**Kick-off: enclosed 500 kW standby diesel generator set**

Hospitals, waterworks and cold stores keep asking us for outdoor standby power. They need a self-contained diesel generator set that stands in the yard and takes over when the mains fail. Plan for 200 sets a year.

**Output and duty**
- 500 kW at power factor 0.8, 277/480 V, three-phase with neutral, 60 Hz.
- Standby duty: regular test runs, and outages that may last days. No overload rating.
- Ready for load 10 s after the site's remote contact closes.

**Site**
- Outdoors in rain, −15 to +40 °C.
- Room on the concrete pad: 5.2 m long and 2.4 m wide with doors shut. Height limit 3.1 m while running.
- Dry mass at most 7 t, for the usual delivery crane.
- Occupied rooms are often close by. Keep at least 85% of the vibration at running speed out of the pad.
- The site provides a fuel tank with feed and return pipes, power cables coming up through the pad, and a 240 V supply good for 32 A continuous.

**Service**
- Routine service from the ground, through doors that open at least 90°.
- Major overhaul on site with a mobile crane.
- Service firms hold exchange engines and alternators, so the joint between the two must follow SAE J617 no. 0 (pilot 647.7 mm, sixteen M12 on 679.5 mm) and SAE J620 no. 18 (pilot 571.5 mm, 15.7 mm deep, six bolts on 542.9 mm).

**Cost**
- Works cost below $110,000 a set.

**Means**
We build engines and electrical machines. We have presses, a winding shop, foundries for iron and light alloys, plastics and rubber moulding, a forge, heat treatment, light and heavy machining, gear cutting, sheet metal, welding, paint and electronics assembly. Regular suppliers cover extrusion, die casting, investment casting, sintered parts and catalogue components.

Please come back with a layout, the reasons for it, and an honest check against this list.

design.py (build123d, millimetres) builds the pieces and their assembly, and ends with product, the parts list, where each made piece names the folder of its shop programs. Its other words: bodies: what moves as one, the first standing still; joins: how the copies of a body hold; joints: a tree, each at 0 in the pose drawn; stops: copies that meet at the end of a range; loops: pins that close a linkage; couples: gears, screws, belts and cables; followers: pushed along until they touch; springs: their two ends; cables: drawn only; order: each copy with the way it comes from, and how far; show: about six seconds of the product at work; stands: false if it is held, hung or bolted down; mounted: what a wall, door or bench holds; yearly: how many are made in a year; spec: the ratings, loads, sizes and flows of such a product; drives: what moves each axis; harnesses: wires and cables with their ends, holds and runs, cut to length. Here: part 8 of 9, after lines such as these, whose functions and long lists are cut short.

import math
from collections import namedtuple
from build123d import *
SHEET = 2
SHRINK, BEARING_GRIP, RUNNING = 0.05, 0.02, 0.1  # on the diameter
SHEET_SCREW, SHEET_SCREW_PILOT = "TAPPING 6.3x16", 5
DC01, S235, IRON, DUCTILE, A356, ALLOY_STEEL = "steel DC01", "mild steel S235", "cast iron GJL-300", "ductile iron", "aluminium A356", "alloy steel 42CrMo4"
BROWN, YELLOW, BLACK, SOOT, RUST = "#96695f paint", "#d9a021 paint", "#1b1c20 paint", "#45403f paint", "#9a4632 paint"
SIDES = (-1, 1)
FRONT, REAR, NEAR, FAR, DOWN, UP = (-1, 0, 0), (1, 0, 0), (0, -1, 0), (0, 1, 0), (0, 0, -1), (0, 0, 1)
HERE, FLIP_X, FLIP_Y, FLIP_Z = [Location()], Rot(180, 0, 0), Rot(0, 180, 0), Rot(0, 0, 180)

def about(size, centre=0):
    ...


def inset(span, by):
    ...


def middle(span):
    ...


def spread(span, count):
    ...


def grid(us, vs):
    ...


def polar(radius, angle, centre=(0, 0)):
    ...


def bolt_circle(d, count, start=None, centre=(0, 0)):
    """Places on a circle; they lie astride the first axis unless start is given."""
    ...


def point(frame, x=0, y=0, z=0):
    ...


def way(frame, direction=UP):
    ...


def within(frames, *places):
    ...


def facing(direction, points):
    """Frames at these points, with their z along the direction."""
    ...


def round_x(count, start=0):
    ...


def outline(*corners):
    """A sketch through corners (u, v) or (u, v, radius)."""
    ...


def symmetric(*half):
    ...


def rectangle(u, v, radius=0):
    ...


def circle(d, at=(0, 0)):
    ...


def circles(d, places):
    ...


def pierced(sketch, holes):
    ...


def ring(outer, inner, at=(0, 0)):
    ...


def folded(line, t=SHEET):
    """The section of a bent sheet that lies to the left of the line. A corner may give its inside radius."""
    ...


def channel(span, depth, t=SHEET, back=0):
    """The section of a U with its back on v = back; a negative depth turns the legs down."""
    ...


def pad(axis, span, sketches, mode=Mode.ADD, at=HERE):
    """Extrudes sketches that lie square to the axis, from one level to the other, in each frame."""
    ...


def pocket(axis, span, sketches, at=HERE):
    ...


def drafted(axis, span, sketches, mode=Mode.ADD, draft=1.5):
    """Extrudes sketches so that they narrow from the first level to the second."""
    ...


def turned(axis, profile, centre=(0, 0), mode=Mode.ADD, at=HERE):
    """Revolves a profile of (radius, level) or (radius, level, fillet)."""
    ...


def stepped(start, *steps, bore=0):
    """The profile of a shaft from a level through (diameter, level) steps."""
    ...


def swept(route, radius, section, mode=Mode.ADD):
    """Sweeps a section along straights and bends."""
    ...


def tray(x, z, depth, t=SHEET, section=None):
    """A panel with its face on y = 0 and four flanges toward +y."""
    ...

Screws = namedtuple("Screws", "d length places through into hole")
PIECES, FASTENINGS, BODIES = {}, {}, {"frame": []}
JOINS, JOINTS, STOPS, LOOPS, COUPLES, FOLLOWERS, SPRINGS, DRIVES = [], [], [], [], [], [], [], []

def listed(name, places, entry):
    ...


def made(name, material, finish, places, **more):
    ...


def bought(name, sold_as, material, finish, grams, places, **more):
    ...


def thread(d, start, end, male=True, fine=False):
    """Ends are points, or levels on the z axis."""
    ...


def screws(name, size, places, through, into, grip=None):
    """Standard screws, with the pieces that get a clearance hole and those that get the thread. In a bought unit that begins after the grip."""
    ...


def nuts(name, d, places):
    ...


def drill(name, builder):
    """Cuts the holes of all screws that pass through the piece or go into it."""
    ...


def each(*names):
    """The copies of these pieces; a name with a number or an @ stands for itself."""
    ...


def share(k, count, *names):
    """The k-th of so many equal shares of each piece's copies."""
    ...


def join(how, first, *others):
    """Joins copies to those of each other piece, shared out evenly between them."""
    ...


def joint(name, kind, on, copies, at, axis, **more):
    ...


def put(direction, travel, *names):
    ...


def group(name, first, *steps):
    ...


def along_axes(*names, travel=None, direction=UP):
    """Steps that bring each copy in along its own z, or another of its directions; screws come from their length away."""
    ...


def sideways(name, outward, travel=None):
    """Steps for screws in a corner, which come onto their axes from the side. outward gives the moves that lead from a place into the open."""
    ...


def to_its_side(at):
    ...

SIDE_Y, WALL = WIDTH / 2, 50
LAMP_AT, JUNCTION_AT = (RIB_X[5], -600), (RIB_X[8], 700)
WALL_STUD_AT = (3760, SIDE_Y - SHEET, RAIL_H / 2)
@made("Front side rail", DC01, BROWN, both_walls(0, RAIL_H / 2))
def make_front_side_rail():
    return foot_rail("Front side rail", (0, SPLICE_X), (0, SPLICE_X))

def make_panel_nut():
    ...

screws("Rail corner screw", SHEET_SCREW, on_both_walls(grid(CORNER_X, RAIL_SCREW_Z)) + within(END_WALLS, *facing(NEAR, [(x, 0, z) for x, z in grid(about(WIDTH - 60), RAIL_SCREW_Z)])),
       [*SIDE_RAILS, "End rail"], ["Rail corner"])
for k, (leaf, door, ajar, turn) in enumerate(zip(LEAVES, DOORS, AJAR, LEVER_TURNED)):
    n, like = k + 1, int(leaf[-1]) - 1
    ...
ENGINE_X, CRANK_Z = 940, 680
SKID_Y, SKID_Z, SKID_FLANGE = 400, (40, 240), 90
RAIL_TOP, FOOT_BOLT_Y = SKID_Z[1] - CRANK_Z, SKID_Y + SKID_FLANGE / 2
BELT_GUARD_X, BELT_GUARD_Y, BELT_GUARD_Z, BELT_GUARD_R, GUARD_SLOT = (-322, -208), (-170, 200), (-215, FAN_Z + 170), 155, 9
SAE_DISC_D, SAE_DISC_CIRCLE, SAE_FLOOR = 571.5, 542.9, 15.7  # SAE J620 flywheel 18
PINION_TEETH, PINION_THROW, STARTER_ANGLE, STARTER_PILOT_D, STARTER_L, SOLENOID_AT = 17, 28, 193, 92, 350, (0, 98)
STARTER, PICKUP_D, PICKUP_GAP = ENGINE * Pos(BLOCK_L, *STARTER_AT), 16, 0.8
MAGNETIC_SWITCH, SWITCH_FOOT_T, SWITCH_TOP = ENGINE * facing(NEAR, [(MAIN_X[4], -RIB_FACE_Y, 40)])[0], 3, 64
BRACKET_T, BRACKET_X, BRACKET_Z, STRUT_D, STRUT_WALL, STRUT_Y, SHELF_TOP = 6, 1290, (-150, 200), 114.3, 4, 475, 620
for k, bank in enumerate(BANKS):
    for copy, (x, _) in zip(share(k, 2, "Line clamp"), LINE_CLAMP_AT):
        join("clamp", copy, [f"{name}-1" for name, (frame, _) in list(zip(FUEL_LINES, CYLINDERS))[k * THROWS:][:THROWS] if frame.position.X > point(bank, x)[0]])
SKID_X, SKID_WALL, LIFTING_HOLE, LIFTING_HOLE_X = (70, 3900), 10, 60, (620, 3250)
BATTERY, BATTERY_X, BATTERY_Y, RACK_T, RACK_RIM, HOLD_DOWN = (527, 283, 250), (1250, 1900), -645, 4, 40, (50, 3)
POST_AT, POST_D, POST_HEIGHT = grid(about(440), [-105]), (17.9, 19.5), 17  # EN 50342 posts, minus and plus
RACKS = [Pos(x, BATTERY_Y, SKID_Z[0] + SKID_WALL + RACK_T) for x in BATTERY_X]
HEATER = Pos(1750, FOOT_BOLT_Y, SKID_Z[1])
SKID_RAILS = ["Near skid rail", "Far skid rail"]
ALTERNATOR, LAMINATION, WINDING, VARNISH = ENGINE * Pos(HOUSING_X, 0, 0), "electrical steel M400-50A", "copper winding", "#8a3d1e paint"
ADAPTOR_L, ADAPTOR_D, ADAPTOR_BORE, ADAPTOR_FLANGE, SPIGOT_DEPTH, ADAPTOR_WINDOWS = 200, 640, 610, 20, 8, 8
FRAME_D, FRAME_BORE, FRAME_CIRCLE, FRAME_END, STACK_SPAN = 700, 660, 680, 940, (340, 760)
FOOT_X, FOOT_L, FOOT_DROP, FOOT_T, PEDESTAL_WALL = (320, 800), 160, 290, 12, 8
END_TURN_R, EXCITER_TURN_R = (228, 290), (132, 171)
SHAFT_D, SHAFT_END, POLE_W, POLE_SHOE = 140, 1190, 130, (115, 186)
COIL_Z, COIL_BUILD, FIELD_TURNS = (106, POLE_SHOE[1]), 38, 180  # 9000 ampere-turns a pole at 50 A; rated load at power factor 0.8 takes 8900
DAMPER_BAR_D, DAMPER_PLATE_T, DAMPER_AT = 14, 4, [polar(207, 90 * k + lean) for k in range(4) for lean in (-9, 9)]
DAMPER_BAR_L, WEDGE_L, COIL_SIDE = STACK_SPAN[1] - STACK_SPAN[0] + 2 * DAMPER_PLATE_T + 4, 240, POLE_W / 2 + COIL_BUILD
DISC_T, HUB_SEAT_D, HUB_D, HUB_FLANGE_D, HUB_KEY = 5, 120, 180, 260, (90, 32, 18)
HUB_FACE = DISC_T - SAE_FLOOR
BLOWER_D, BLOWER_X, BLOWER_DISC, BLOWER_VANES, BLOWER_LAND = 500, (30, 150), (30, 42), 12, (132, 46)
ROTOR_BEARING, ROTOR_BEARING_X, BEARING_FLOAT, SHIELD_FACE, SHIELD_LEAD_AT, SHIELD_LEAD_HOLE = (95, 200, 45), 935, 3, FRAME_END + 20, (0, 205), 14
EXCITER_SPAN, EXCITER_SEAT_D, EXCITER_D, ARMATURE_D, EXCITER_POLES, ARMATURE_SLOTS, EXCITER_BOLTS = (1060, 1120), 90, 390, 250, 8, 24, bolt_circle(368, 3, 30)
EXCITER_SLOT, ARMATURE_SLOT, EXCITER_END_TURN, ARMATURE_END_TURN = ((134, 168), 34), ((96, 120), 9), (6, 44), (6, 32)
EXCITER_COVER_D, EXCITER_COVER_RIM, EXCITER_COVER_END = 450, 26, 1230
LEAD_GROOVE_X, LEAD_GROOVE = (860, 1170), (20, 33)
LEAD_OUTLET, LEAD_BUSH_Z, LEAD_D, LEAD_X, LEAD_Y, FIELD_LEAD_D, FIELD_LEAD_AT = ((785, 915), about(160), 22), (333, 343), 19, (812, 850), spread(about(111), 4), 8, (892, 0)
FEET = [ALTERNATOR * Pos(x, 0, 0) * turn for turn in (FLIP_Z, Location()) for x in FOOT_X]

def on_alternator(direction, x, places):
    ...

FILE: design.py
screws("Vent screen screw", "ISO4017 M6x12", within(PIECES["Vent screen"].places, *(Rot(angle, 0, 0) * Pos(ADAPTOR_L / 2, 0, ADAPTOR_D / 2 + SHEET) for angle in about(135))), ["Vent screen"], ["Adaptor"])
screws("Disc bolt", "ISO4017 M16x30", on_alternator(REAR, HUB_FACE, bolt_circle(SAE_DISC_CIRCLE, 6)), ["Flex disc"], ["Flywheel"])
screws("Hub bolt", "ISO4017 M20x35", on_alternator(FRONT, -SAE_FLOOR, bolt_circle(215, 6)), ["Flex disc"], ["Drive hub"])
screws("Blower screw", "ISO4762 M8x30", on_alternator(REAR, BLOWER_LAND[1], bolt_circle(HUB_FLANGE_D - 20, 3, 0)), ["Rotor blower"], ["Drive hub"])
screws("Exciter bolt", "ISO4762 M8x75", on_alternator(REAR, EXCITER_SPAN[1], EXCITER_BOLTS), ["Exciter stator"], ["End shield"])
screws("Rectifier bolt", "ISO4017 M10x25", on_alternator(REAR, SHAFT_END + 10, bolt_circle(44, 2, 0)), ["Rotating rectifier"], ["Rotor shaft"])
screws("Exciter cover screw", "ISO4017 M6x12", on_alternator(REAR, SHIELD_FACE + SHEET, bolt_circle(EXCITER_COVER_D + 30, 3, 90)), ["Exciter cover"], ["End shield"])
screws("Foot bolt", "ISO4017 M20x45", within(FEET, Pos(0, FOOT_BOLT_Y, FOOT_T - FOOT_DROP)), ["Alternator foot", "Pedestal"], [])
nuts("Foot nut", 20, within(PIECES["Foot bolt"].places, Pos(0, 0, -FOOT_T - PEDESTAL_WALL) * FLIP_X))

join("weld", "Alternator foot", "Stator frame")
join("weld", "Pedestal", each(*SKID_RAILS))
join("press", "Stator core", "Stator frame")
join("press", "Rotor shaft", "Rotor core", "Drive hub", "Rotor bearing inner ring", "Exciter armature")
join("press", "Rotor blower", "Drive hub")
join("braze", "Damper bar", "Damper plate-1", "Damper plate-2")
join("glue", each("Stator winding", "Exciter field winding", "Armature winding", "Lead bush"), each("Stator core", "Exciter stator", "Exciter armature", "Stator frame"))
join("glue", "Field coil", "Rotor core", "Coil wedge")
BODIES["crank"] += each("Rotor shaft", "Hub key", "Rotor core", "Damper plate", "Damper bar", "Field coil", "Coil wedge", "Drive hub", "Flex disc", "Rotor blower", "Rotor bearing inner ring",
                        "Exciter armature", "Armature winding", "Rotating rectifier", "Disc bolt", "Hub bolt", "Blower screw", "Rectifier bolt")


def off_the_axis(at):
    return [(0, at.Y, at.Z - CRANK_Z)]


def wound(*names):
    return {"put": each(*names), "in_place": "wound"}


FIT_ALTERNATOR = [
    group("poles", "Rotor core", put(FRONT, 20, "Damper plate-1"), put(REAR, 20, "Damper plate-2"), put(REAR, DAMPER_BAR_L + 10, "Damper bar"), wound("Field coil"), put(REAR, 420, "Coil wedge")),
    group("hub", "Drive hub", put(REAR, 110, "Rotor blower"), *along_axes("Blower screw", travel=110)),
    group("rotor", "Rotor shaft", put(REAR, 920, "@poles"), put(UP, 30, "Hub key"), put(FRONT, 170, "@hub"), put(FRONT, 20, "Flex disc"), *along_axes("Hub bolt"),
          put(REAR, 280, "Rotor bearing inner ring", "Rotor bearing outer ring")),
    put(REAR, 60, "@rotor"), *along_axes("Disc bolt"),
    group("wound stator", "Stator core", wound("Stator winding")),
    group("stator", "Stator frame", *along_axes("Alternator foot", travel=100, direction=FAR), put(REAR, 730, "@wound stator"), put(UP, 40, "Lead bush"), put(FRONT, 30, "Adaptor"),
          *sideways("Frame bolt", off_the_axis)[:8]),
    put(REAR, SHAFT_END + 20, "@stator"), *sideways("Adaptor bolt", off_the_axis), put(REAR, 280, "End shield"), *along_axes(*each("Frame bolt")[8:]),
    group("armature", "Exciter armature", wound("Armature winding")), put(REAR, 180, "@armature"), group("exciter", "Exciter stator", wound("Exciter field winding")), put(REAR, 180, "@exciter"),
    put(REAR, 30, "Rotating rectifier"), *along_axes("Exciter bolt", "Rectifier bolt"), put(REAR, 280, "Exciter cover"), *along_axes("Vent screen", travel=350),
    *along_axes("Exciter cover screw", "Vent screen screw")]

# ============================== Cabinet ==============================
CABINET_X, CABINET_Y, CABINET_Z, LID_SEAM, SHELF_Z = (2955, SKID_X[1]), 558, (SKID_Z[1], 1778), 1720, 1338  # over the walls
CABINET_BAY, STRADDLE_R, FASCIA_T, OVERLAY_T = inset(CABINET_X, WALL), FRAME_D / 2 + 4, 3, 0.5
CABINET_WALLS = [Pos(x, 0, 0) * Rot(0, 0, 90 * side) for x, side in zip(CABINET_X, SIDES)]
GROMMET_HOLE, GROMMETS = 32, [*facing(FRONT, [(CABINET_X[0], 0, 1200)]), Pos(JUNCTION_AT[0], 400, CABINET_Z[1] + SHEET)]
FASCIA, CONTROL_PANEL = *facing(FAR, [(3379, 541, 1516)]), *facing(NEAR, [(3200, -CABINET_Y - FASCIA_T, 1540)])
BREAKER, BREAKER_AT, BREAKER_WINDOW, BREAKER_BOX_T, BREAKER_BOX_X = (210, 275, 103), (3685, 452, 1063), (91, 137), 3, 3360
BREAKER_FRAME, BREAKER_SCREWS, TOGGLE_PIVOT, TOGGLE_THROW = facing(FAR, [BREAKER_AT])[0], grid(about(70), about(160)), 70, 30
BAR, BAR_TOP, BAR_END_Y, BAR_HOLE, BAR_HOLES_IN, POLE_PITCH, TERMINAL_Z = (40, 10), 1291, -100, 13.5, (20, 60), 70, 1180
LINE_BAR = ((490, -128), (490, 0), (BAR_END_Y, 0))
LINE_X, NEUTRAL_X = spread(about(2 * POLE_PITCH, BREAKER_AT[0]), 3), BREAKER_AT[0] - 2 * POLE_PITCH
CLEAT_X, CLEAT_Y, CLEAT_W, CLEAT_H = (NEUTRAL_X - 70, LINE_X[2] + 70), 40, 40, SHELF_Z - SHEET - BAR_TOP
TRANSFORMERS = [Pos(x, y, BAR_TOP - BAR[1] / 2) for x, y in zip(LINE_X, (260, 320, 260))]
EARTH_BAR_L, EARTH_BAR = 200, Pos(WALL_STUD_AT[0], SKID_Y + SKID_WALL + BAR[1], middle(SKID_Z)) * Rot(0, 90, 0)


@made("Cabinet front wall", DC01, YELLOW, CABINET_WALLS[:1])
def make_cabinet_front_wall():
    with BuildPart() as wall:
        tray(about(2 * CABINET_Y), CABINET_Z, WALL)
        pocket("y", (0, WALL), [symmetric((STRADDLE_R, 0), (STRADDLE_R, CRANK_Z + STRADDLE_R, STRADDLE_R)), circle(GROMMET_HOLE, point(GROMMETS[0])[1:])])
        drill("Cabinet front wall", wall)
    return wall.part


@made("Cabinet rear wall", DC01, YELLOW, CABINET_WALLS[1:])
def make_cabinet_rear_wall():
    with BuildPart() as wall:
        tray(about(2 * CABINET_Y), CABINET_Z, WALL)
        pocket("y", (0, SHEET), [rectangle(about(200, u), about(GUARD_SLOT + 2, v)) for u, v in grid(spread(about(660), 4), spread((380, 840), 24))])
        drill("Cabinet rear wall", wall)
    return wall.part


@made("Near cabinet side", DC01, YELLOW, HERE)
def make_near_cabinet_side():
    with BuildPart() as side:
        pad("y", (-CABINET_Y - FASCIA_T, -CABINET_Y), rectangle(CABINET_X, (CABINET_Z[0], CABINET_Z[1] - 3)))
        pocket("z", (-FASCIA_T, 0), [*controller_windows(), *circles(DEVICE_HOLE, (STOP_AT, MODE_AT))], [CONTROL_PANEL])
        drill("Near cabinet side", side)
    return side.part


@made("Far cabinet side", DC01, YELLOW, HERE)
def make_far_cabinet_side():
    with BuildPart() as side:
        pad("y", (CABINET_Y, CABINET_Y + SHEET), rectangle(CABINET_X, (CABINET_Z[0], LID_SEAM)))
        pocket("z", (0, WALL), rectangle(*(about(size - 2 * SHEET) for size in BEZEL), 3), [FASCIA])
        pocket("z", (0, 2 * BREAKER[2]), [rectangle(*map(about, BREAKER_WINDOW), 2), *circles(5, grid(about(68), about(BREAKER_WINDOW[1] + 15)))], [BREAKER_FRAME])
        drill("Far cabinet side", side)
    return side.part


@made("Cabinet lid", DC01, YELLOW, HERE)
def make_cabinet_lid():
    near, top, seam = -CABINET_Y - FASCIA_T, CABINET_Z[1], LID_SEAM + 1
    with BuildPart() as lid:
        pad("x", CABINET_X, folded([(near, seam), (near, top), (CABINET_Y, top), (CABINET_Y, seam)]))
        pocket("z", (-SHEET, 0), circle(GROMMET_HOLE), GROMMETS[1:])
        drill("Cabinet lid", lid)
    return lid.part


@made("Seam strip", DC01, YELLOW, [Pos(0, CABINET_Y, LID_SEAM)])
def make_seam_strip():
    with BuildPart() as strip:
        pad("y", (-SHEET, 0), rectangle(inset(CABINET_BAY, 3), about(60), 4))
        drill("Seam strip", strip)
    return strip.part


@made("Cabinet shelf", DC01, YELLOW, [Pos(0, 0, SHELF_Z)])
def make_cabinet_shelf():
    with BuildPart() as shelf:
        pad("x", CABINET_BAY, channel(about(2 * CABINET_Y), -40))
        drill("Cabinet shelf", shelf)
    return shelf.part


@bought("Grommet", "cable grommet for a hole 32 in sheet 2, bore 24", "rubber EPDM", "black rubber", 7, GROMMETS)
def make_grommet():
    with BuildPart() as grommet:
        turned("z", stepped(-SHEET - 3, (GROMMET_HOLE + 3, -SHEET), (GROMMET_HOLE, 0), (40, 3), bore=24))
    return grommet.part


@made("Breaker box", DC01, YELLOW, [Pos(0, 0, BREAKER_AT[2])])
def make_breaker_box():
    t = BREAKER_BOX_T
    lip, leg, back, wall = CABINET_Y - t, BREAKER_BOX_X + 50, BREAKER_AT[1] - t, CABINET_X[1] - SHEET - t
    with BuildPart() as box:
        pad("z", about(BREAKER[1] + 25), folded([(BREAKER_BOX_X, lip), (leg, lip), (leg, back), (wall, back), (wall, back - 50)], t))
        drill("Breaker box", box)
    return box.part


MAIN_BREAKER = "moulded-case circuit breaker 3 x 800 A, 480 V, 50 kA, with shunt trip 24 V 12 W"


@bought("Breaker", MAIN_BREAKER, "bakelite", "#3b3d42 plastic", 9400, [BREAKER_FRAME])
def make_breaker():
    (width, height, depth), terminal = BREAKER, LINE_BAR[0][0] - BAR[1] - BREAKER_AT[1]
    swing = [polar(reach, 90 - TOGGLE_THROW / 2, polar(8, -TOGGLE_THROW / 2, (0, TOGGLE_PIVOT))) for reach in (0, 60)]
    with BuildPart() as case:
        pad("z", (0, depth), rectangle(about(width), about(height), 4))
        pad("z", (depth, depth + 6), rectangle(*(about(size - 2) for size in BREAKER_WINDOW), 2))
        pocket("z", (depth + 3, depth + 6), rectangle(about(72), about(84), 2))
        pocket("z", (terminal, depth), [rectangle(about(BAR[0] + 10, u), about(84, v)) for u, v in grid(spread(about(2 * POLE_PITCH), 3), about(height))])
        pocket("x", about(40 + RUNNING), [symmetric(*swing), circle(24 + RUNNING, (0, TOGGLE_PIVOT))])
        pocket("z", (40, depth), circles(12, BREAKER_SCREWS))
        drill("Breaker", case)
    return case.part


@bought("Breaker toggle", MAIN_BREAKER, "bakelite", "#8d8f90 plastic", 100, [BREAKER_FRAME * Pos(0, 0, TOGGLE_PIVOT) * Rot(-TOGGLE_THROW / 2, 0, 0)])
def make_breaker_toggle():
    with BuildPart() as toggle:
        pad("x", about(40), [circle(24), rectangle(about(16), (0, 68), 4)])
    return toggle.part

@made("Line bar", "copper ETP", "tin", [Pos(x, 0, BAR_TOP) for x in LINE_X])
def make_line_bar():
    with BuildPart() as bar:
        pad("x", about(BAR[0]), folded(LINE_BAR, BAR[1]))
        pocket("z", (-BAR[1], 0), circles(BAR_HOLE, [(0, BAR_END_Y + y) for y in BAR_HOLES_IN]))  # DIN 43673 bar end
        drill("Line bar", bar)
    return bar.part


NEUTRAL_ENDS = (BAR_END_Y, 2 * CLEAT_Y - BAR_END_Y)
NEUTRAL_HOLES, EARTH_HOLES = [end - side * y for end, side in zip(NEUTRAL_ENDS, SIDES) for y in BAR_HOLES_IN], about(60)


@made("Neutral bar", "copper ETP", "tin", [Pos(NEUTRAL_X, 0, BAR_TOP)])
def make_neutral_bar():
    with BuildPart() as bar:
        pad("z", (-BAR[1], 0), pierced(rectangle(about(BAR[0]), NEUTRAL_ENDS), circles(BAR_HOLE, grid([0], NEUTRAL_HOLES))))
        drill("Neutral bar", bar)
    return bar.part


@made("Bar cleat", "GPO-3 laminate", "#9c3a2c plastic", [Pos(0, CLEAT_Y, BAR_TOP)])
def make_bar_cleat():
    with BuildPart() as cleat:
        pad("x", CLEAT_X, rectangle(about(CLEAT_W), (0, CLEAT_H)))
        drill("Bar cleat", cleat)
    return cleat.part


@made("Earth bar", "copper ETP", "tin", [EARTH_BAR])
def make_earth_bar():
    with BuildPart() as bar:
        pad("y", (-BAR[1], 0), pierced(rectangle(about(BAR[0]), about(EARTH_BAR_L)), circles(10, grid([0], EARTH_HOLES))))
        drill("Earth bar", bar)
    return bar.part


@bought("Current transformer", "current transformer 1000/5 A for a bar 40 x 10, with its bar clip", "PC V0", "#2b2c30 plastic", 330, TRANSFORMERS)
def make_current_transformer():
    with BuildPart() as transformer:
        pad("y", about(30), pierced(rectangle(about(POLE_PITCH), about(88), 8), [rectangle(*(about(size + 1) for size in BAR))]))
        pad("y", (15, 27), [rectangle(about(14), (BAR[1] / 2, BAR[1] / 2 + 6))], at=[Location(), FLIP_Y])
    return transformer.part


# Control gear on a top-hat rail, EN 60715 35 x 7.5. The rail's frame has x toward the engine and z toward the instrument door
CONTROL_PLATE, DIN_RAIL, DIN_RAIL_L, GEAR_H = (540, 380), facing(FAR, [(3570, 0, 1540)])[0], 520, 90
Gear = namedtuple("Gear", "sold_as x width depth grams")
CONTROL_GEAR = {"Engine terminals": Gear("terminal strip, 13 ways, 6 mm2, with end stops", 205, 100, 48, 220),
                "Relay module": Gear("relay module: two relays 24 V 2 W, contacts 30 A", 130, 45, 68, 160),
                "Control breaker": Gear("miniature DC circuit breakers, C6 and C16, with a common feed", 86, 36, 68, 240),
                "Battery charger": Gear("float charger, 240 V in, 24 V 10 A out, fused, with earth terminal", 15, 85, 125, 1000),
                "Voltage regulator": Gear("automatic voltage regulator, sensing 480 V, field 63 V 4 A", -90, 100, 68, 450),
                "Sensing breaker": Gear("miniature circuit breaker, three poles C4, 480 V", -172, 54, 68, 360),
                "Alternator terminals": Gear("terminal strip, 10 ways, 2.5 mm2, with end stops", -230, 58, 48, 120)}


@made("Control plate", DC01, YELLOW, [Pos(DIN_RAIL.position.X, 0, SHELF_Z) * FLIP_Z])
def make_control_plate():
    with BuildPart() as plate:
        tray(about(CONTROL_PLATE[0]), (0, CONTROL_PLATE[1]), 40)
        drill("Control plate", plate)
    return plate.part


@bought("DIN rail", "top-hat rail EN 60715 35 x 7.5, unslotted, 520 long", "mild steel", "zinc steel", 180, [DIN_RAIL])
def make_din_rail():
    with BuildPart() as rail:
        pad("x", about(DIN_RAIL_L), symmetric((13.5, 0), (13.5, 6.5), (17.5, 6.5), (17.5, 7.5), (12.5, 7.5), (12.5, 1)))
    return rail.part


def rail_device(width, depth):
    with BuildPart() as device:
        pad("x", about(width), symmetric((17.65, 7.5), (17.65, 6.4), (16.8, 6.4), (18, 3), (GEAR_H / 2, 3), (GEAR_H / 2, depth - 16, 3), (22.5, depth - 16), (22.5, depth + 7.5, 2)))
    return device.part


for name, gear in CONTROL_GEAR.items():
    bought(name, gear.sold_as, "PA6 V0", "#b9bab6 plastic", gear.grams, [DIN_RAIL * Pos(gear.x, 0, 0)])(lambda gear=gear: rail_device(gear.width, gear.depth))

# The instrument door. Its frame lies in the middle of its face, with x to the right and y up
BEZEL, BEZEL_WINDOW, FASCIA_DOOR, FASCIA_SEAL_T, FASCIA_PIN, FASCIA_SWING = (738, 340), (about(660), (-146, 135)), (698, 308), 2.5, (-158, -2.5), 90
BEZEL_FACE = -FASCIA_T - FASCIA_SEAL_T
METER_AT, METER_HOLE, GAUGE_AT, GAUGE_HOLE, INSTRUMENT_DEPTH = grid(spread(about(206), 3), [49]), 70.5, grid((-132, -66, 66, 132), [-32]), 52.5, 45
DEVICE_HOLE, KNOB_AT, LIGHT_SWITCH_AT, TEST_BUTTON_AT, CATCH_AT, CATCH_D = 22.5, grid(about(268), [-103]), (0, -32), (69, -103), (0, 126), 10
BOARD_T, BOARD_GAP, BOARD_RIM, LIGHT_HOLE, BUTTON_HOLE = 1.6, 12, 11, 5.5, 9.5
ANNUNCIATOR, ANNUNCIATOR_AT, SILENCE_BUTTON_AT, HORN_AT = (150, 250), Pos(243, -13), (-42, 100), (42, 100)
ALARM_LIGHTS = grid(about(20), spread((58, -110), 8))
CONTROLLER, FAULT_LIGHTS, STOP_AT, MODE_AT = (230, 180), grid([-96], spread((48, -54), 8)), (215, 45), (215, -45)
DISPLAYS = {"Upper display": ((133, 40), (14, 52)), "Lower display": ((90, 27), (14, -10))}
KEYPAD, KEYPAD_AT, KEYS, SWITCH_H = (125, 23), (14, -56), [*grid([15], spread((-51, 9), 4)), *grid([8], spread((27, 52), 3))], 9.5
KEY_GAP, LOOM_BAR = 0.2, (290, 85, 14)


def gauge_holes(wider=0):
    return [*circles(GAUGE_HOLE + wider, GAUGE_AT), *circles(DEVICE_HOLE + wider, [*KNOB_AT, LIGHT_SWITCH_AT, TEST_BUTTON_AT])]


def annunciator_windows():
    return [*circles(LIGHT_HOLE, ALARM_LIGHTS), *circles(BUTTON_HOLE, (SILENCE_BUTTON_AT, HORN_AT))]


def controller_windows():
    return [*(rectangle(*map(about, size, at), 1) for size, at in (*DISPLAYS.values(), (KEYPAD, KEYPAD_AT))), *circles(LIGHT_HOLE, FAULT_LIGHTS)]


@made("Instrument bezel", DC01, YELLOW, [FASCIA * Pos(0, 0, BEZEL_FACE - SHEET) * Rot(90, 0, 0) * FLIP_Y])
def make_instrument_bezel():
    with BuildPart() as bezel:
        tray(*map(about, BEZEL), CABINET_Y - FASCIA.position.Y - BEZEL_FACE + SHEET)
        pocket("y", (0, SHEET), rectangle(*BEZEL_WINDOW, 4))
    return bezel.part


@made("Instrument door", DC01, YELLOW, [FASCIA])
def make_instrument_door():
    with BuildPart() as door:
        pad("z", (-FASCIA_T, 0), pierced(rectangle(*map(about, FASCIA_DOOR), 3), [*circles(METER_HOLE, METER_AT), *gauge_holes(), circle(CATCH_D, CATCH_AT)]))
        pocket("z", (-FASCIA_T, 0), circles(5, grid(about(FASCIA_DOOR[0] - 50), [FASCIA_DOOR[1] / 2 - 14])))
        pocket("z", (-FASCIA_T, 0), annunciator_windows(), [ANNUNCIATOR_AT])
        drill("Instrument door", door)
    return door.part


@made("Instrument door seal", "rubber EPDM", "black rubber", [FASCIA])
def make_instrument_door_seal():
    """Its legs end well above the hinge's welds."""
    (_, inner), (foot, top) = BEZEL_WINDOW
    with BuildPart() as seal:
        pad("z", (BEZEL_FACE, -FASCIA_T), symmetric((inner + 2, top + 2), (inner + 2, foot + 60), (inner + 16, foot + 60), (inner + 16, top + 16, 4)))
    return seal.part


def fascia_hinge_leaf(side):
    (y, z), length, count = FASCIA_PIN, FASCIA_DOOR[0] - 18, 35
    leaf, knuckles = (BEZEL_FACE, BEZEL_FACE + 1.2) if side < 0 else (-FASCIA_T - 1.2, -FASCIA_T), [Pos(x, 0, 0) for x in spread(about(length - length / count), count)[side > 0::2]]
    with BuildPart() as hinge:
        pad("x", about(length), rectangle((y + 3.5, y + 14), leaf))
        pad("x", about(length / count - 0.3), [circle(5.8, FASCIA_PIN), rectangle((y, y + 4), leaf)], at=knuckles)
        pad("x", about(length), circle(2 + 0.1 * (side > 0), FASCIA_PIN), Mode.SUBTRACT if side > 0 else Mode.ADD)
    return hinge.part


for name, side in zip(("Fascia hinge fixed leaf", "Fascia hinge moving leaf"), SIDES):
    bought(name, "continuous hinge 28 x 1.2, 680 long, plain steel, undrilled", "mild steel", YELLOW, 140, [FASCIA])(lambda side=side: fascia_hinge_leaf(side))


@made("Door quadrant", DC01, YELLOW, [FASCIA * Pos(-300, *FASCIA_PIN)])
def make_door_quadrant():
    """Its nose meets the bezel's back when the door lies level."""
    rim, back, stop = BEZEL_WINDOW[1][1] - FASCIA_PIN[0] - 5, -FASCIA_T - FASCIA_PIN[1], BEZEL_FACE - SHEET - FASCIA_PIN[1]
    with BuildPart() as quadrant:
        pad("x", about(FASCIA_T), ring(2 * rim, 2 * rim - 40))
        pad("x", about(FASCIA_T), rectangle((stop - 14, rim), (-rim, back)), Mode.INTERSECT)
        pad("x", about(FASCIA_T), rectangle((stop - 14, stop), (-rim - 22, 5 - rim)))
    return quadrant.part


@made("Loom bar", DC01, YELLOW, [FASCIA * Pos(0, 4, -FASCIA_T), CONTROL_PANEL * Pos(0, 0, -FASCIA_T)])
def make_loom_bar():
    half, height, width = LOOM_BAR[0] / 2, *LOOM_BAR[1:]
    with BuildPart() as bar:
        pad("y", about(width), folded([(half + 20, 0), (half, 0), (half, SHEET - height), (-half, SHEET - height), (-half, 0), (-half - 20, 0)]))
    return bar.part


@bought("Door handle", "weld-on bow handle 100, rod 6", "mild steel", BLACK, 50, [FASCIA * Pos(0, 108, 0)])
def make_door_handle():
    with BuildPart() as handle:
        swept([(-50, 0, 0), (-50, 0, 34), (50, 0, 34), (50, 0, 0)], 10, circle(6))
        pad("z", (0, 4), circles(18, grid(about(100), [0])))
    return handle.part


DOOR_CATCH, CATCH = "press-in quarter-turn catch 10 with friction spring, slotted head and cam", FASCIA * Pos(*CATCH_AT)


@bought("Catch housing", DOOR_CATCH, "steel", "zinc steel", 3, [CATCH])
def make_catch_housing():
    with BuildPart() as housing:
        turned("z", stepped(BEZEL_FACE - SHEET + RUNNING, (CATCH_D + 4, -FASCIA_T), (CATCH_D + 0.08, 0), bore=6 + RUNNING))
    return housing.part


@bought("Catch cam", DOOR_CATCH, "steel", "zinc steel", 8, [CATCH])
def make_catch_cam():
    back = BEZEL_FACE - SHEET
    with BuildPart() as cam:
        turned("z", stepped(back, (6, RUNNING), (CATCH_D - 0.5, 4)))
        pad("z", (back - 2, back), rectangle(about(12), (-6, 18), 4))
        pocket("z", (2.5, 4), rectangle(about(1.5), about(CATCH_D)))
    return cam.part


def overlay(sketch, windows):
    with BuildPart() as film:
        pad("z", (0, OVERLAY_T), pierced(sketch, windows))
    return film.part


OVERLAY = "#26282e plastic"


@made("Blank overlay", "PC", OVERLAY, [FASCIA])
def make_blank_overlay():
    return overlay(rectangle((-322, -175), (-141, 113), 4), [])


@made("Gauge overlay", "PC", OVERLAY, [FASCIA])
def make_gauge_overlay():
    return overlay(rectangle(about(332), (-139, 0), 4), gauge_holes(1.2))


@made("Annunciator overlay", "PC", OVERLAY, [FASCIA * ANNUNCIATOR_AT])
def make_annunciator_overlay():
    return overlay(rectangle(*map(about, ANNUNCIATOR), 4), annunciator_windows())


@made("Controller overlay", "PC", OVERLAY, [CONTROL_PANEL])
def make_controller_overlay():
    return overlay(rectangle(*map(about, CONTROLLER), 4), controller_windows())


def snap_in_barrel(hole, bezel_d, panel):
    """The profile of a case that snaps into a panel of this thickness, with its bezel on z = 0."""
    r = hole / 2 - 0.25
    return [(0, -INSTRUMENT_DEPTH), (r, -INSTRUMENT_DEPTH), (r, -panel - 6), (r + 0.75, -panel), (r, -panel), (r, 0), (bezel_d / 2, 0), (bezel_d / 2, 6, 2), (0, 6)]


@bought("Meter", "snap-in panel meter 83: 600 V, 55 to 65 Hz, or 1000/5 A", "PC", "#dfe3e6 plastic", 210, [FASCIA * Pos(*at) for at in METER_AT])
def make_meter():
    with BuildPart() as meter:
        turned("z", snap_in_barrel(METER_HOLE, 80, FASCIA_T))
        pad("z", (0, 12), rectangle(about(83), about(83), 10))
        pocket("z", (10, 12), outline((-37, 37, 7), (-37, -20), (-30, -20), (-24, -4, 3), (24, -4, 3), (30, -20), (37, -20), (37, 37, 7)))
        pocket("z", (9.7, 10), rectangle(about(0.8), (42, 49)), [Pos(0, -22) * Rot(0, 0, angle) for angle in spread(about(80), 13)])
        pad("z", (10, 11), rectangle(about(1), (18, 41)), at=[Pos(0, -22) * Rot(0, 0, 40)])
    return meter.part


@bought("Gauge", "snap-in lit gauge 52, 24 V 1 W: oil pressure, coolant temperature, battery or hours", "PC", "#cfd2d2 plastic", 110, [FASCIA * Pos(*at, OVERLAY_T) for at in GAUGE_AT])
def make_gauge():
    with BuildPart() as gauge:
        turned("z", snap_in_barrel(GAUGE_HOLE, 56, FASCIA_T + OVERLAY_T))
        pocket("z", (4, 6), circle(46))
        pocket("z", (3.7, 4), rectangle(about(0.8), (17, 21)), [Rot(0, 0, angle) for angle in spread(about(120), 7)])
        pad("z", (4, 5), rectangle(about(1.5), (-3, 16)), at=[Rot(0, 0, 60)])
    return gauge.part


def switch_body(panel):
    with BuildPart() as body:
        turned("z", snap_in_barrel(DEVICE_HOLE, 30, panel))
        turned("z", stepped(-10 - BUTTON_TRAVEL, (16, -6), (12 + RUNNING, 6)), mode=Mode.SUBTRACT)
    return body.part


def switch_stem(top):
    return stepped(-10, (16 - RUNNING, -6), (12, top))


ROTARY_SWITCH, PUSH_BUTTON, STOP_BUTTON, BUTTON_TRAVEL = ("snap-in rotary control 22 with detents: volts trimmer, phase, panel light or mode switch", "snap-in push button 22, 24 V 2 A",
                                                          "latching emergency stop button 22, two break contacts 24 V 6 A", 5)
ROTARIES = [*(FASCIA * Pos(*at, OVERLAY_T) for at in (*KNOB_AT, LIGHT_SWITCH_AT)), CONTROL_PANEL * Pos(*MODE_AT)]
TEST_BUTTON, STOP = FASCIA * Pos(*TEST_BUTTON_AT, OVERLAY_T), CONTROL_PANEL * Pos(*STOP_AT)


@bought("Rotary switch", ROTARY_SWITCH, "PA6", "black plastic", 35, ROTARIES)
@bought("Test switch", PUSH_BUTTON, "PA6", "black plastic", 25, [TEST_BUTTON])
def make_snap_in_switch():
    return switch_body(FASCIA_T + OVERLAY_T)


@bought("Knob", ROTARY_SWITCH, "PA6", "black plastic", 10, ROTARIES)
def make_knob():
    with BuildPart() as knob:
        turned("z", switch_stem(7))
        pad("z", (6 + RUNNING, 12), circle(26))
        pad("z", (12, 24), rectangle(about(34), about(8), 3))
    return knob.part


def button(d, height):
    foot = 6.5 + BUTTON_TRAVEL
    with BuildPart() as plunger:
        turned("z", switch_stem(foot))
        turned("z", [(0, foot), (d / 2, foot), (d / 2, foot + height, 0.6 * height), (0, foot + height)])
    return plunger.part


@bought("Test button", PUSH_BUTTON, "PA6", "white plastic", 5, [TEST_BUTTON])
def make_test_button():
    return button(22, 5)


@bought("Stop switch", STOP_BUTTON, "PA6", "yellow plastic", 45, [STOP], threads=[thread(22, -14, 0, fine=True)])
def make_stop_switch():
    with BuildPart() as body:
        turned("z", stepped(-INSTRUMENT_DEPTH, (20, -14), (22, 0), (40, 6)))
        turned("z", stepped(-10 - BUTTON_TRAVEL, (16, -6), (12 + RUNNING, 6)), mode=Mode.SUBTRACT)
    return body.part


@bought("Stop button", STOP_BUTTON, "PA6", "red plastic", 15, [STOP])
def make_stop_button():
    return button(40, 14)

listed("Stop switch nut", [STOP * Pos(0, 0, -FASCIA_T - 5)], PIECES["Latch ring nut"].entry)(make_panel_nut)
ANNUNCIATOR_SEAT, CONTROLLER_SEAT = (panel * Pos(0, 0, -FASCIA_T - BOARD_GAP) for panel in (FASCIA * ANNUNCIATOR_AT, CONTROL_PANEL))


def board_frame(name, size):
    with BuildPart() as frame:
        pad("z", (0, BOARD_GAP), pierced(rectangle(*map(about, size), 4), [rectangle(*(about(side - 2 * BOARD_RIM) for side in size), 5)]))
        drill(name, frame)
    return frame.part


def bare_board(name, size):
    with BuildPart() as board:
        pad("z", (0, BOARD_T), rectangle(*map(about, size), 4))
        drill(name, board)
    return board.part


@made("Annunciator frame", "acetal (POM)", "black plastic", [ANNUNCIATOR_SEAT])
def make_annunciator_frame():
    return board_frame("Annunciator frame", ANNUNCIATOR)


@made("Controller frame", "acetal (POM)", "black plastic", [CONTROLLER_SEAT])
def make_controller_frame():
    return board_frame("Controller frame", CONTROLLER)


@made("Annunciator board", "FR4", "green plastic", [ANNUNCIATOR_SEAT * Pos(0, 0, -BOARD_T)])
def make_annunciator_board():
    return bare_board("Annunciator board", ANNUNCIATOR)


@made("Controller board", "FR4", "green plastic", [CONTROLLER_SEAT * Pos(0, 0, -BOARD_T)])
def make_controller_board():
    return bare_board("Controller board", CONTROLLER)


def display(size):
    with BuildPart() as module:
        pad("z", (4, BOARD_GAP), rectangle(*(about(side + 6) for side in size), 1))
        pad("z", (0, 4), [rectangle(about(2.5, x), about(13)) for x in about(size[0] - 4)])
    return module.part


for name, (size, at) in DISPLAYS.items():
    bought(name, f"lit serial LCD module 5 V 0.3 W, window {size[0]} x {size[1]}", "glass", "#7f9238 plastic", 60, [CONTROLLER_SEAT * Pos(*at)])(lambda size=size: display(size))


@made("Keypad", "silicone", "#34353a plastic", [CONTROLLER_SEAT * Pos(*KEYPAD_AT, SWITCH_H + KEY_GAP)])
def make_keypad():
    foot = BOARD_GAP - SWITCH_H - KEY_GAP
    with BuildPart() as keypad:
        drafted("z", (0, foot), rectangle(*(about(side + 10) for side in KEYPAD), 3), draft=3)
        drafted("z", (foot, foot + FASCIA_T), [rectangle(about(size, x), about(size), size / 6) for size, x in KEYS], draft=3)
    return keypad.part


WALL_SCREW_X, SEAM_SCREW_Z, CABINET_WALL_NAMES = inset(CABINET_X, 30), about(30, LID_SEAM), ["Cabinet front wall", "Cabinet rear wall"]
FAR_SIDE_SCREWS = [*grid([*spread((WALL_SCREW_X[0], 3711), 4), WALL_SCREW_X[1]], SEAM_SCREW_Z), *grid(WALL_SCREW_X[:1], spread((683, 1532), 5)), *grid(WALL_SCREW_X[1:], (400, 1050)),
                   *grid((3319, 3635), [SHELF_Z - 20])]
LUG_T, LUG_AT = 5, [(x, BAR_END_Y + BAR_HOLES_IN[0]) for x in (NEUTRAL_X, *LINE_X)]
screws("Cabinet screw", SHEET_SCREW, facing(FAR, [(x, CABINET_Y + SHEET, z) for x, z in FAR_SIDE_SCREWS])
       + facing(NEAR, [(x, -CABINET_Y - FASCIA_T - SHEET * (z > LID_SEAM), z) for x, z in grid(WALL_SCREW_X, (400, 1050, SEAM_SCREW_Z[1]))]),
       ["Near cabinet side", "Far cabinet side", "Cabinet lid"], [*CABINET_WALL_NAMES, "Seam strip", "Cabinet shelf"])
screws("Breaker box screw", "ISO4017 M6x12", facing(FAR, [(BREAKER_BOX_X + 24, CABINET_Y + SHEET, 1007)]), ["Far cabinet side"], ["Breaker box"])
screws("Cabinet bolt", "ISO4017 M10x16", [Pos(*at, CABINET_Z[0] + SHEET) for at in grid(WALL_SCREW_X, about(2 * FOOT_BOLT_Y))], CABINET_WALL_NAMES, SKID_RAILS)
screws("Breaker screw", "ISO4762 M6x45", [BREAKER_FRAME * Pos(*at, 40) for at in BREAKER_SCREWS], ["Breaker"], ["Breaker box"])
screws("Terminal bolt", "ISO4762 M12x30", facing(FAR, [(x, LINE_BAR[0][0], TERMINAL_Z) for x in LINE_X]), ["Line bar"], ["Breaker"], BAR[1])
screws("Lug bolt", "ISO4017 M12x40", [Pos(*at, BAR_TOP - BAR[1]) * FLIP_X for at in LUG_AT], [], [])
nuts("Lug nut", 12, [Pos(*at, BAR_TOP) for at in LUG_AT])
screws("Cleat screw", "ISO4017 M8x25", facing(DOWN, [(x, CLEAT_Y, BAR_TOP - BAR[1]) for x, _ in LUG_AT]) + [Pos(x, CLEAT_Y, SHELF_Z) for x in inset(CLEAT_X, 18)],
       ["Line bar", "Neutral bar", "Cabinet shelf"], ["Bar cleat"])
screws("Earth bar bolt", "ISO4017 M10x25", within([EARTH_BAR], *facing(FAR, [(0, 0, z) for z in about(EARTH_BAR_L - 40)])), ["Earth bar"], ["Far skid rail"])
screws("Annunciator screw", "ISO4762 M4x16", within([ANNUNCIATOR_SEAT], *facing(DOWN, [(*at, -BOARD_T) for at in grid(*(about(side - 12) for side in ANNUNCIATOR))])),
       ["Annunciator board", "Annunciator frame"], ["Instrument door"])
screws("Controller screw", "ISO4762 M4x16", within([CONTROLLER_SEAT], *facing(DOWN, [(*at, -BOARD_T) for at in (*grid(*(about(side - 12) for side in CONTROLLER)), (KEYPAD_AT[0], 6 - CONTROLLER[1] / 2))])),
       ["Controller board", "Controller frame"], ["Near cabinet side"])

join("weld", "Cabinet shelf", *CABINET_WALL_NAMES, "Control plate")
join("weld", each("Breaker box", "DIN rail", "Instrument bezel", "Fascia hinge fixed leaf", "Loom bar-2"), each("Cabinet rear wall", "Control plate", "Far cabinet side", "Instrument bezel", "Near cabinet side"))
join("weld", "Instrument door", "Fascia hinge moving leaf", "Door quadrant", "Door handle", "Loom bar-1")
join("glue", "Instrument door", "Blank overlay", "Gauge overlay", "Annunciator overlay")
join("glue", "Near cabinet side", "Controller overlay", "Keypad")
join("glue", "Instrument door seal", "Instrument bezel")
join("snap", "Instrument door", "Meter", "Gauge", "Test switch", each("Rotary switch")[:3])
join("snap", "Near cabinet side", "Rotary switch-4")
join("snap", "DIN rail", *CONTROL_GEAR)
join("press", "Catch housing", "Instrument door")
join("solder", "Controller board", *DISPLAYS)
join("clamp", "Current transformer", "Line bar")

joint("instrument door", "hinge", "frame", ["Instrument door", "Fascia hinge moving leaf", "Door quadrant", "Door handle", "Loom bar-1", "Catch housing", "Blank overlay", "Gauge overlay", "Annunciator overlay",
                                            "Meter", "Gauge", "Test switch", *each("Rotary switch")[:3], "Annunciator frame", "Annunciator board", "Annunciator screw"],
      point(FASCIA, 0, *FASCIA_PIN), way(FASCIA, REAR), range=[0, FASCIA_SWING], holds_by="hand", after={"catch": 90})
joint("catch", "hinge", "instrument door", ["Catch cam"], point(CATCH), FAR, range=[0, 90], holds_by=each("Catch housing", "Catch cam"))
joint("breaker", "hinge", "frame", ["Breaker toggle"], point(BREAKER_FRAME, z=TOGGLE_PIVOT), way(BREAKER_FRAME, REAR), range=[0, TOGGLE_THROW], holds_by=each("Breaker", "Breaker toggle"))
joint("test", "slide", "instrument door", ["Test button"], point(TEST_BUTTON), NEAR, range=[0, BUTTON_TRAVEL], holds_by=each("Test switch", "Test button"))
joint("stop", "slide", "frame", ["Stop button"], point(STOP), FAR, range=[0, BUTTON_TRAVEL], holds_by=each("Stop switch", "Stop button"))
for k, (name, frame) in enumerate(zip(("volts", "phase", "panel light", "mode"), ROTARIES)):
    joint(name, "hinge", "frame" if name == "mode" else "instrument door", [f"Knob-{k + 1}"], point(frame), way(frame), range=[-45, 45], holds_by=share(k, 4, "Rotary switch", "Knob"))
STOPS += [{"joint": "instrument door", "at": 0, "between": each("Instrument door", "Instrument door seal")},
          {"joint": "instrument door", "at": FASCIA_SWING, "between": each("Door quadrant", "Instrument bezel")}]

FIT_CABINET = [
    put(FAR, 100, "Earth bar"), *along_axes("Earth bar bolt", travel=100),
    group("cabinet", "Cabinet shelf", put(UP, 30, "Control plate"), put(FAR, 30, "DIN rail"), put(FRONT, 30, "Cabinet front wall"), put(REAR, 30, "Cabinet rear wall"),
          put(FRONT, 20, "Grommet-1"), put(DOWN, 60, "Bar cleat"), *along_axes(*each("Cleat screw")[4:]), put(FAR, 30, *CONTROL_GEAR),
          *(step for n in (1, 3, 2) for step in (group(f"pole {n}", f"Line bar-{n}", put(NEAR, 460, f"Current transformer-{n}")), {"put": [f"@pole {n}"], "path": [(0, 0, -60), (0, 700, 0)]})),
          {"put": each("Breaker box"), "path": [(0, 0, -80), (-60, 0, 0), (0, 200, 0)]}, {"put": each("Breaker", "Breaker toggle"), "path": [(0, 0, -60), (0, 130, 0)]},
          put(DOWN, 30, "Neutral bar"), *along_axes("Breaker screw", "Terminal bolt", *each("Cleat screw")[:4], "Lug bolt", travel=120),
          {"put": each("Lug nut"), "path": [(0, 0, 32), (0, -80, 0), (0, 0, -100), (0, -500, 0)]}),
    put(UP, 820, "@cabinet"), *sideways("Cabinet bolt", lambda at: [(math.copysign(32, middle(CABINET_X) - at.X), 0, 0), *to_its_side(at)]),
    group("controller", "Controller board", put(NEAR, 20, *DISPLAYS)),
    group("near side", "Near cabinet side", put(FAR, 20, "Loom bar-2"), put(NEAR, 20, "Controller overlay"), put(FAR, 20, "Keypad", "Controller frame"),
          {"put": ["@controller"], "path": [(0, 20, 0), (0, 0, 200)]}, *along_axes("Controller screw"), put(NEAR, 60, "Stop switch", "Stop button"), put(FAR, 60, "Stop switch nut"), put(NEAR, 60, "Rotary switch-4", "Knob-4")),
    put(NEAR, 120, "@near side"),
    group("fascia", "Instrument door", put(NEAR, 20, "Fascia hinge fixed leaf", "Fascia hinge moving leaf"), put(NEAR, 20, "Loom bar-1", "Door quadrant"), put(FAR, 20, "Door handle")),
    group("far side", "Far cabinet side", put(NEAR, 20, "Instrument bezel"), put(FAR, 40, "Instrument door seal"), {"put": ["@fascia"], "path": [(0, 250, 0), (0, 0, 60), (0, 150, 0)]},
          put(NEAR, 20, "Catch housing", "Catch cam"), put(FAR, 20, "Blank overlay", "Gauge overlay", "Annunciator overlay"), put(FAR, 60, "Meter", "Gauge"),
          put(FAR, 60, "Test switch", "Test button"), *(put(FAR, 60, *share(k, 4, "Rotary switch", "Knob")) for k in range(3)), put(NEAR, 20, "Annunciator frame"),
          put(NEAR, 30, "Annunciator board"), *along_axes("Annunciator screw"), put(NEAR, 20, "Seam strip")),
    put(FAR, 340, "@far side"), put(UP, 80, "Cabinet lid"), put(UP, 20, "Grommet-2"), *along_axes("Cabinet screw", "Breaker box screw")]

# ============================== Wiring ==============================
WIRE_SIZES = {("150 mm2 silicone black", 376): "T1 T2 T3", ("150 mm2 silicone white", 190): "T0", ("95 mm2 flex red", 35): "CRANKING", ("95 mm2 flex black", 35): "LINK RETURN",
              ("95 mm2 flex green-yellow", 0): "BOND", ("16 mm2 silicone black", 50): "AC1 AC2 AC3 DC+ DC- POLE1 POLE2 POLE3", ("10 mm2 red", 50): "CHARGE SOLENOID", ("4 mm2 red", 12): "BAT",
              ("2.5 mm2 red", 3): "FEED ARMED", ("2.5 mm2 red", 1): "START", ("2.5 mm2 orange", 2): "FUELLING", ("1.5 mm2 red", 5): "VIN +24V", ("1.5 mm2 black", 5): "GND",
              ("1.5 mm2 grey", 4): "GOVERNOR F+ F-", ("1.5 mm2 brown", 3.8): "CT0_IN CT1_IN CT2_IN CT0_OUT CT1_OUT CT2_OUT CT_COMMON AMPS1 AMPS2",
              ("1.5 mm2 600 V black", 1): "U V W L1 L2 L3 VOLTS1 VOLTS2", ("1.5 mm2 green-yellow", 0): "PE"}
WIRES, SIGNAL_WIRE = {net: size for size, nets in WIRE_SIZES.items() for net in nets.split()}, ("0.75 mm2 blue", 0.5)
TIE_HOLE, TIE_SPAN, TIE_LIFT, THIN_LIFT, THICK_LIFT = 6, 16, 6.5, 3.5, 10  # a lift is half the bundle
HARNESSES = []


def moved(at, direction, by):
    return tuple(Vector(at) + Vector(direction) * by)


def wire_end(copy, by, at, out, nets, **more):
    return {"on": each(copy)[0], "by": by, "at": at, "out": out, **more}, nets


def lug(copy, d, stud, row, out, net, mm2):
    """A compression lug, DIN 46235, whose barrel begins beyond the nut."""
    return wire_end(copy, f"ring M{d}", moved(stud, out, 12), out, net, row=row, mm2=mm2)


def board_end(board, ref, nets):
    return {"board": each(board)[0], "ref": ref}, nets


def tie(copy, at, along):
    return {"tie": each(copy)[0], "at": at, "along": along}


def tie_on(name, face, at, along, lift=TIE_LIFT):
    """A cable tie through two holes in a sheet, on the side that looks along face."""
    holes = FASTENINGS.setdefault(f"{name} tie", Screws(TIE_HOLE, 8, [], [name], [], TIE_HOLE))
    holes.places.extend(facing(face, [moved(at, Vector(face).cross(Vector(along)), by) for by in about(TIE_SPAN)]))
    return tie(name, moved(at, face, lift), along)


def dressed(*via, **more):
    return {"via": list(via), "dressed": True, **more}


def harness(name, ends, holds, runs, heavier=None, **more):
    """Each end lists its nets pin by pin, and the ends that share a net are wired in turn. heavier names pins that a thicker wire leaves."""
    reached, wires = {}, []
    for key, (_, nets) in ends.items():
        for pin, net in enumerate(nets.split(), 1):
            if net in reached and net != "-":
                wires.append([net, reached[net], f"{key}.{pin}", *(heavier or {}).get(reached[net], WIRES.get(net, SIGNAL_WIRE))])
            reached[net] = f"{key}.{pin}"
    HARNESSES.append({"name": name, "ends": {key: end for key, (end, _) in ends.items()}, "holds": holds, "runs": runs, "wires": wires, **more})


def lead(name, first, route, last, **more):
    """One run from end to end, through points and holds."""
    holds = {f"h{k}": station for k, station in enumerate(route) if isinstance(station, dict)}
    harness(name, {"a": first, "b": last}, holds, [dressed("a", *(f"h{k}" if f"h{k}" in holds else at for k, at in enumerate(route)), "b")], **more)


# Rotor: the armature feeds the rectifier, whose two leads pass under the bearing to the four coils in series
ROTOR_WIRED = "Rectifier bolt-1"
for k, frame in enumerate(within([ALTERNATOR], *round_x(3, 60))):
    coil_end, net = EXCITER_SPAN[1] + ARMATURE_END_TURN[1], f"AC{k + 1}"
    lead(f"Armature lead {k + 1}", wire_end("Armature winding", "weld", point(frame, coil_end, 0, 102), REAR, net), [],
         wire_end("Rotating rectifier", "screw", point(frame, SHAFT_END, 0, 99), FRONT, net, after=ROTOR_WIRED), after="@armature")
COIL_END, COIL_MIDDLE, GROOVE_R = STACK_SPAN[1] + DAMPER_PLATE_T + 6 + COIL_BUILD, middle(COIL_Z), LEAD_GROOVE[1] + 5
POLES = within([ALTERNATOR], *round_x(4))


def coil_terminal(k, side, net):
    return wire_end(f"Field coil-{k + 1}", "weld", point(POLES[k], COIL_END, side * 40, COIL_MIDDLE), REAR, net), point(POLES[k], COIL_END + 35, side * 40, COIL_MIDDLE)


for net, y, (terminal, bend) in (("DC+", -5, coil_terminal(0, 1, "DC+")), ("DC-", 5, coil_terminal(3, -1, "DC-"))):
    groove = [point(ALTERNATOR, x, y, z) for x, z in ((LEAD_GROOVE_X[1] + 4, 62), (LEAD_GROOVE_X[1] - 25, GROOVE_R), (LEAD_GROOVE_X[0] + 40, GROOVE_R), (LEAD_GROOVE_X[0], 72))]
    potting = {"by": "glue", "on": "Rotor shaft-1", "at": point(ALTERNATOR, middle(LEAD_GROOVE_X), y, GROOVE_R), "along": FRONT}
    lead(f"Field lead {net}", wire_end("Rotating rectifier", "screw", point(ALTERNATOR, SHAFT_END, y, 62), FRONT, net, after=ROTOR_WIRED), [*groove[:2], potting, *groove[2:], bend], terminal,
         after="@poles")
for k in range(3):
    (first, out), (last, back) = coil_terminal(k, -1, f"POLE{k + 1}"), coil_terminal(k + 1, 1, f"POLE{k + 1}")
    lead(f"Pole link {k + 1}", first, [out, back], last, after="Coil wedge-1")

# Stator: two leads a phase and two for the star point, with their lugs back to back on the bars
for k, ((x, y), bush_y) in enumerate(zip(LUG_AT, LEAD_Y[::-1])):
    for side, bush_x in zip(SIDES, LEAD_X[::-1]):
        root, face, lane = point(ALTERNATOR, bush_x, bush_y, math.sqrt(END_TURN_R[1] ** 2 - bush_y ** 2)), BAR_TOP + (side - 1) * BAR[1] / 2, bush_y - 290
        level = face + side * 12
        brace = [tie_on("Cabinet shelf", DOWN, (x - 135, lane, SHELF_Z - SHEET), REAR, THICK_LIFT)] if side > 0 else []
        lead(f"Stator lead T{k} {'upper' if side > 0 else 'lower'}", wire_end("Stator winding", "weld", root, UP, f"T{k}"), [(*root[:2], level), (root[0] + 180, lane, level), *brace, (x, lane, level)],
             lug(f"Line bar-{k}" if k else "Neutral bar", 12, (x, y, face), (0, 0, side), NEAR, f"T{k}", 150), after="Cabinet bolt-1")

# Batteries, earth and mains
POSTS = [point(rack, *at, BATTERY[2] + POST_HEIGHT) for rack in RACKS for at in POST_AT]
SOLENOID_STUD, GROUND_STUD = point(STARTER, -290, *SOLENOID_AT), point(STARTER, -STARTER_L)


def post_clamp(k, net):
    return wire_end(f"Battery-{k // 2 + 1}", "screw", POSTS[k], UP, net)


lead("Battery link", post_clamp(1, "LINK"), [moved(post, UP, 70) for post in POSTS[1:3]], post_clamp(2, "LINK"), after="Battery bolt-1")
for name, net, k, stud, out in (("Plus cable", "CRANKING", 3, SOLENOID_STUD, NEAR), ("Minus cable", "RETURN", 0, GROUND_STUD, DOWN)):
    lead(name, post_clamp(k, net), [moved(POSTS[k], UP, 90), moved(moved(stud, FRONT, 9), out, 150)], wire_end("Starter", "ring M12", stud, out, net, row=FRONT), after="Battery bolt-1")
EARTH_BOLTS, FRAME_EARTH, WALL_EARTH = [point(at) for at in PIECES["Earth bar bolt"].places], point(PIECES["Frame bolt"].places[-1]), moved(WALL_STUD_AT, NEAR, 4)
lead("Frame bond", lug("End shield", 12, FRAME_EARTH, REAR, FAR, "BOND", 95),
     [(FRAME_EARTH[0] + 10, 525, FRAME_EARTH[2]), (3380, 525, 290), (EARTH_BOLTS[0][0], 525, 290), (EARTH_BOLTS[0][0], 525, 210), moved(moved(EARTH_BOLTS[0], FAR, 10), UP, 70)],
     lug("Earth bar", 10, EARTH_BOLTS[0], FAR, UP, "BOND", 95), after="Earth bar bolt-1")
lead("Enclosure bond", lug("Earth bar", 10, EARTH_BOLTS[1], FAR, REAR, "BOND", 95), [(SKID_X[1] + 90, y + by, z) for (_, y, z), by in ((EARTH_BOLTS[1], 10), (WALL_EARTH, -10))],
     lug("Earth stud", 10, WALL_EARTH, NEAR, REAR, "BOND", 95))


def on_gear(name, side, nets):
    """The terminals of a device on the rail: its upper ones for side 1."""
    gear = CONTROL_GEAR[name]
    return wire_end(name, "ferrule", point(DIN_RAIL, gear.x, side * GEAR_H / 2, 20), (0, 0, side), nets, row=REAR, pitch=min(8, gear.width // len(nets.split())))


def mains_cable(name, kind, d, amps, load, holds, route, after):
    cores = [[net, str(pin), str(pin), colour, amps * (net != "PE")] for pin, (net, colour) in enumerate((("L", "brown"), ("N", "blue"), ("PE", "green-yellow")), 1)]
    HARNESSES.append({"name": name, "after": after, "ends": {"load": load[0], "site": {"by": "open", "at": route[-1], "out": UP}}, "holds": holds, "runs": [["load", *route[:-1], "site"]],
                      "cables": [{"kind": kind, "d": d, "from": "site", "to": "load", "cores": cores}]})


mains_cable("Heater supply", "3x6 cable", 15, 25, wire_end("Jacket heater", "lead", point(HEATER, 180, 0, 60), REAR, ""), {}, [470, point(HEATER, 300, 80, 60), (2080, 620, 0)], "Battery bolt-1")
mains_cable("Charger supply", "3x1.5 cable", 9, 2, on_gear("Battery charger", -1, "L N PE"),
            {key: tie_on("Cabinet rear wall", FRONT, (CABINET_X[1] - SHEET, 120, z), DOWN, 5) for key, z in (("top", 1360), ("middle", 900))},
            [440, (3580, 50, 1420), (3720, 110, 1430), (3860, 120, 1430), "top", 462, "middle", 912, (3830, 120, 560), (3780, 120, 0)], "Cabinet bolt-1")

# Engine loom
SHELF_GAP_X, STRUT_EDGE, LOOM_Z = inset(CABINET_X, 28), 48 - STRUT_Y, 895
SWITCH_COIL, SWITCH_CONTACTS = (point(MAGNETIC_SWITCH, 0, y, SWITCH_TOP) for y in about(24))
ENGINE_NETS = "BAT GND START FUELLING +24V GOVERNOR PICKUP OIL COOLANT LEVEL OIL_GAUGE COOLANT_GAUGE {}"  # every return meets battery minus on way 2
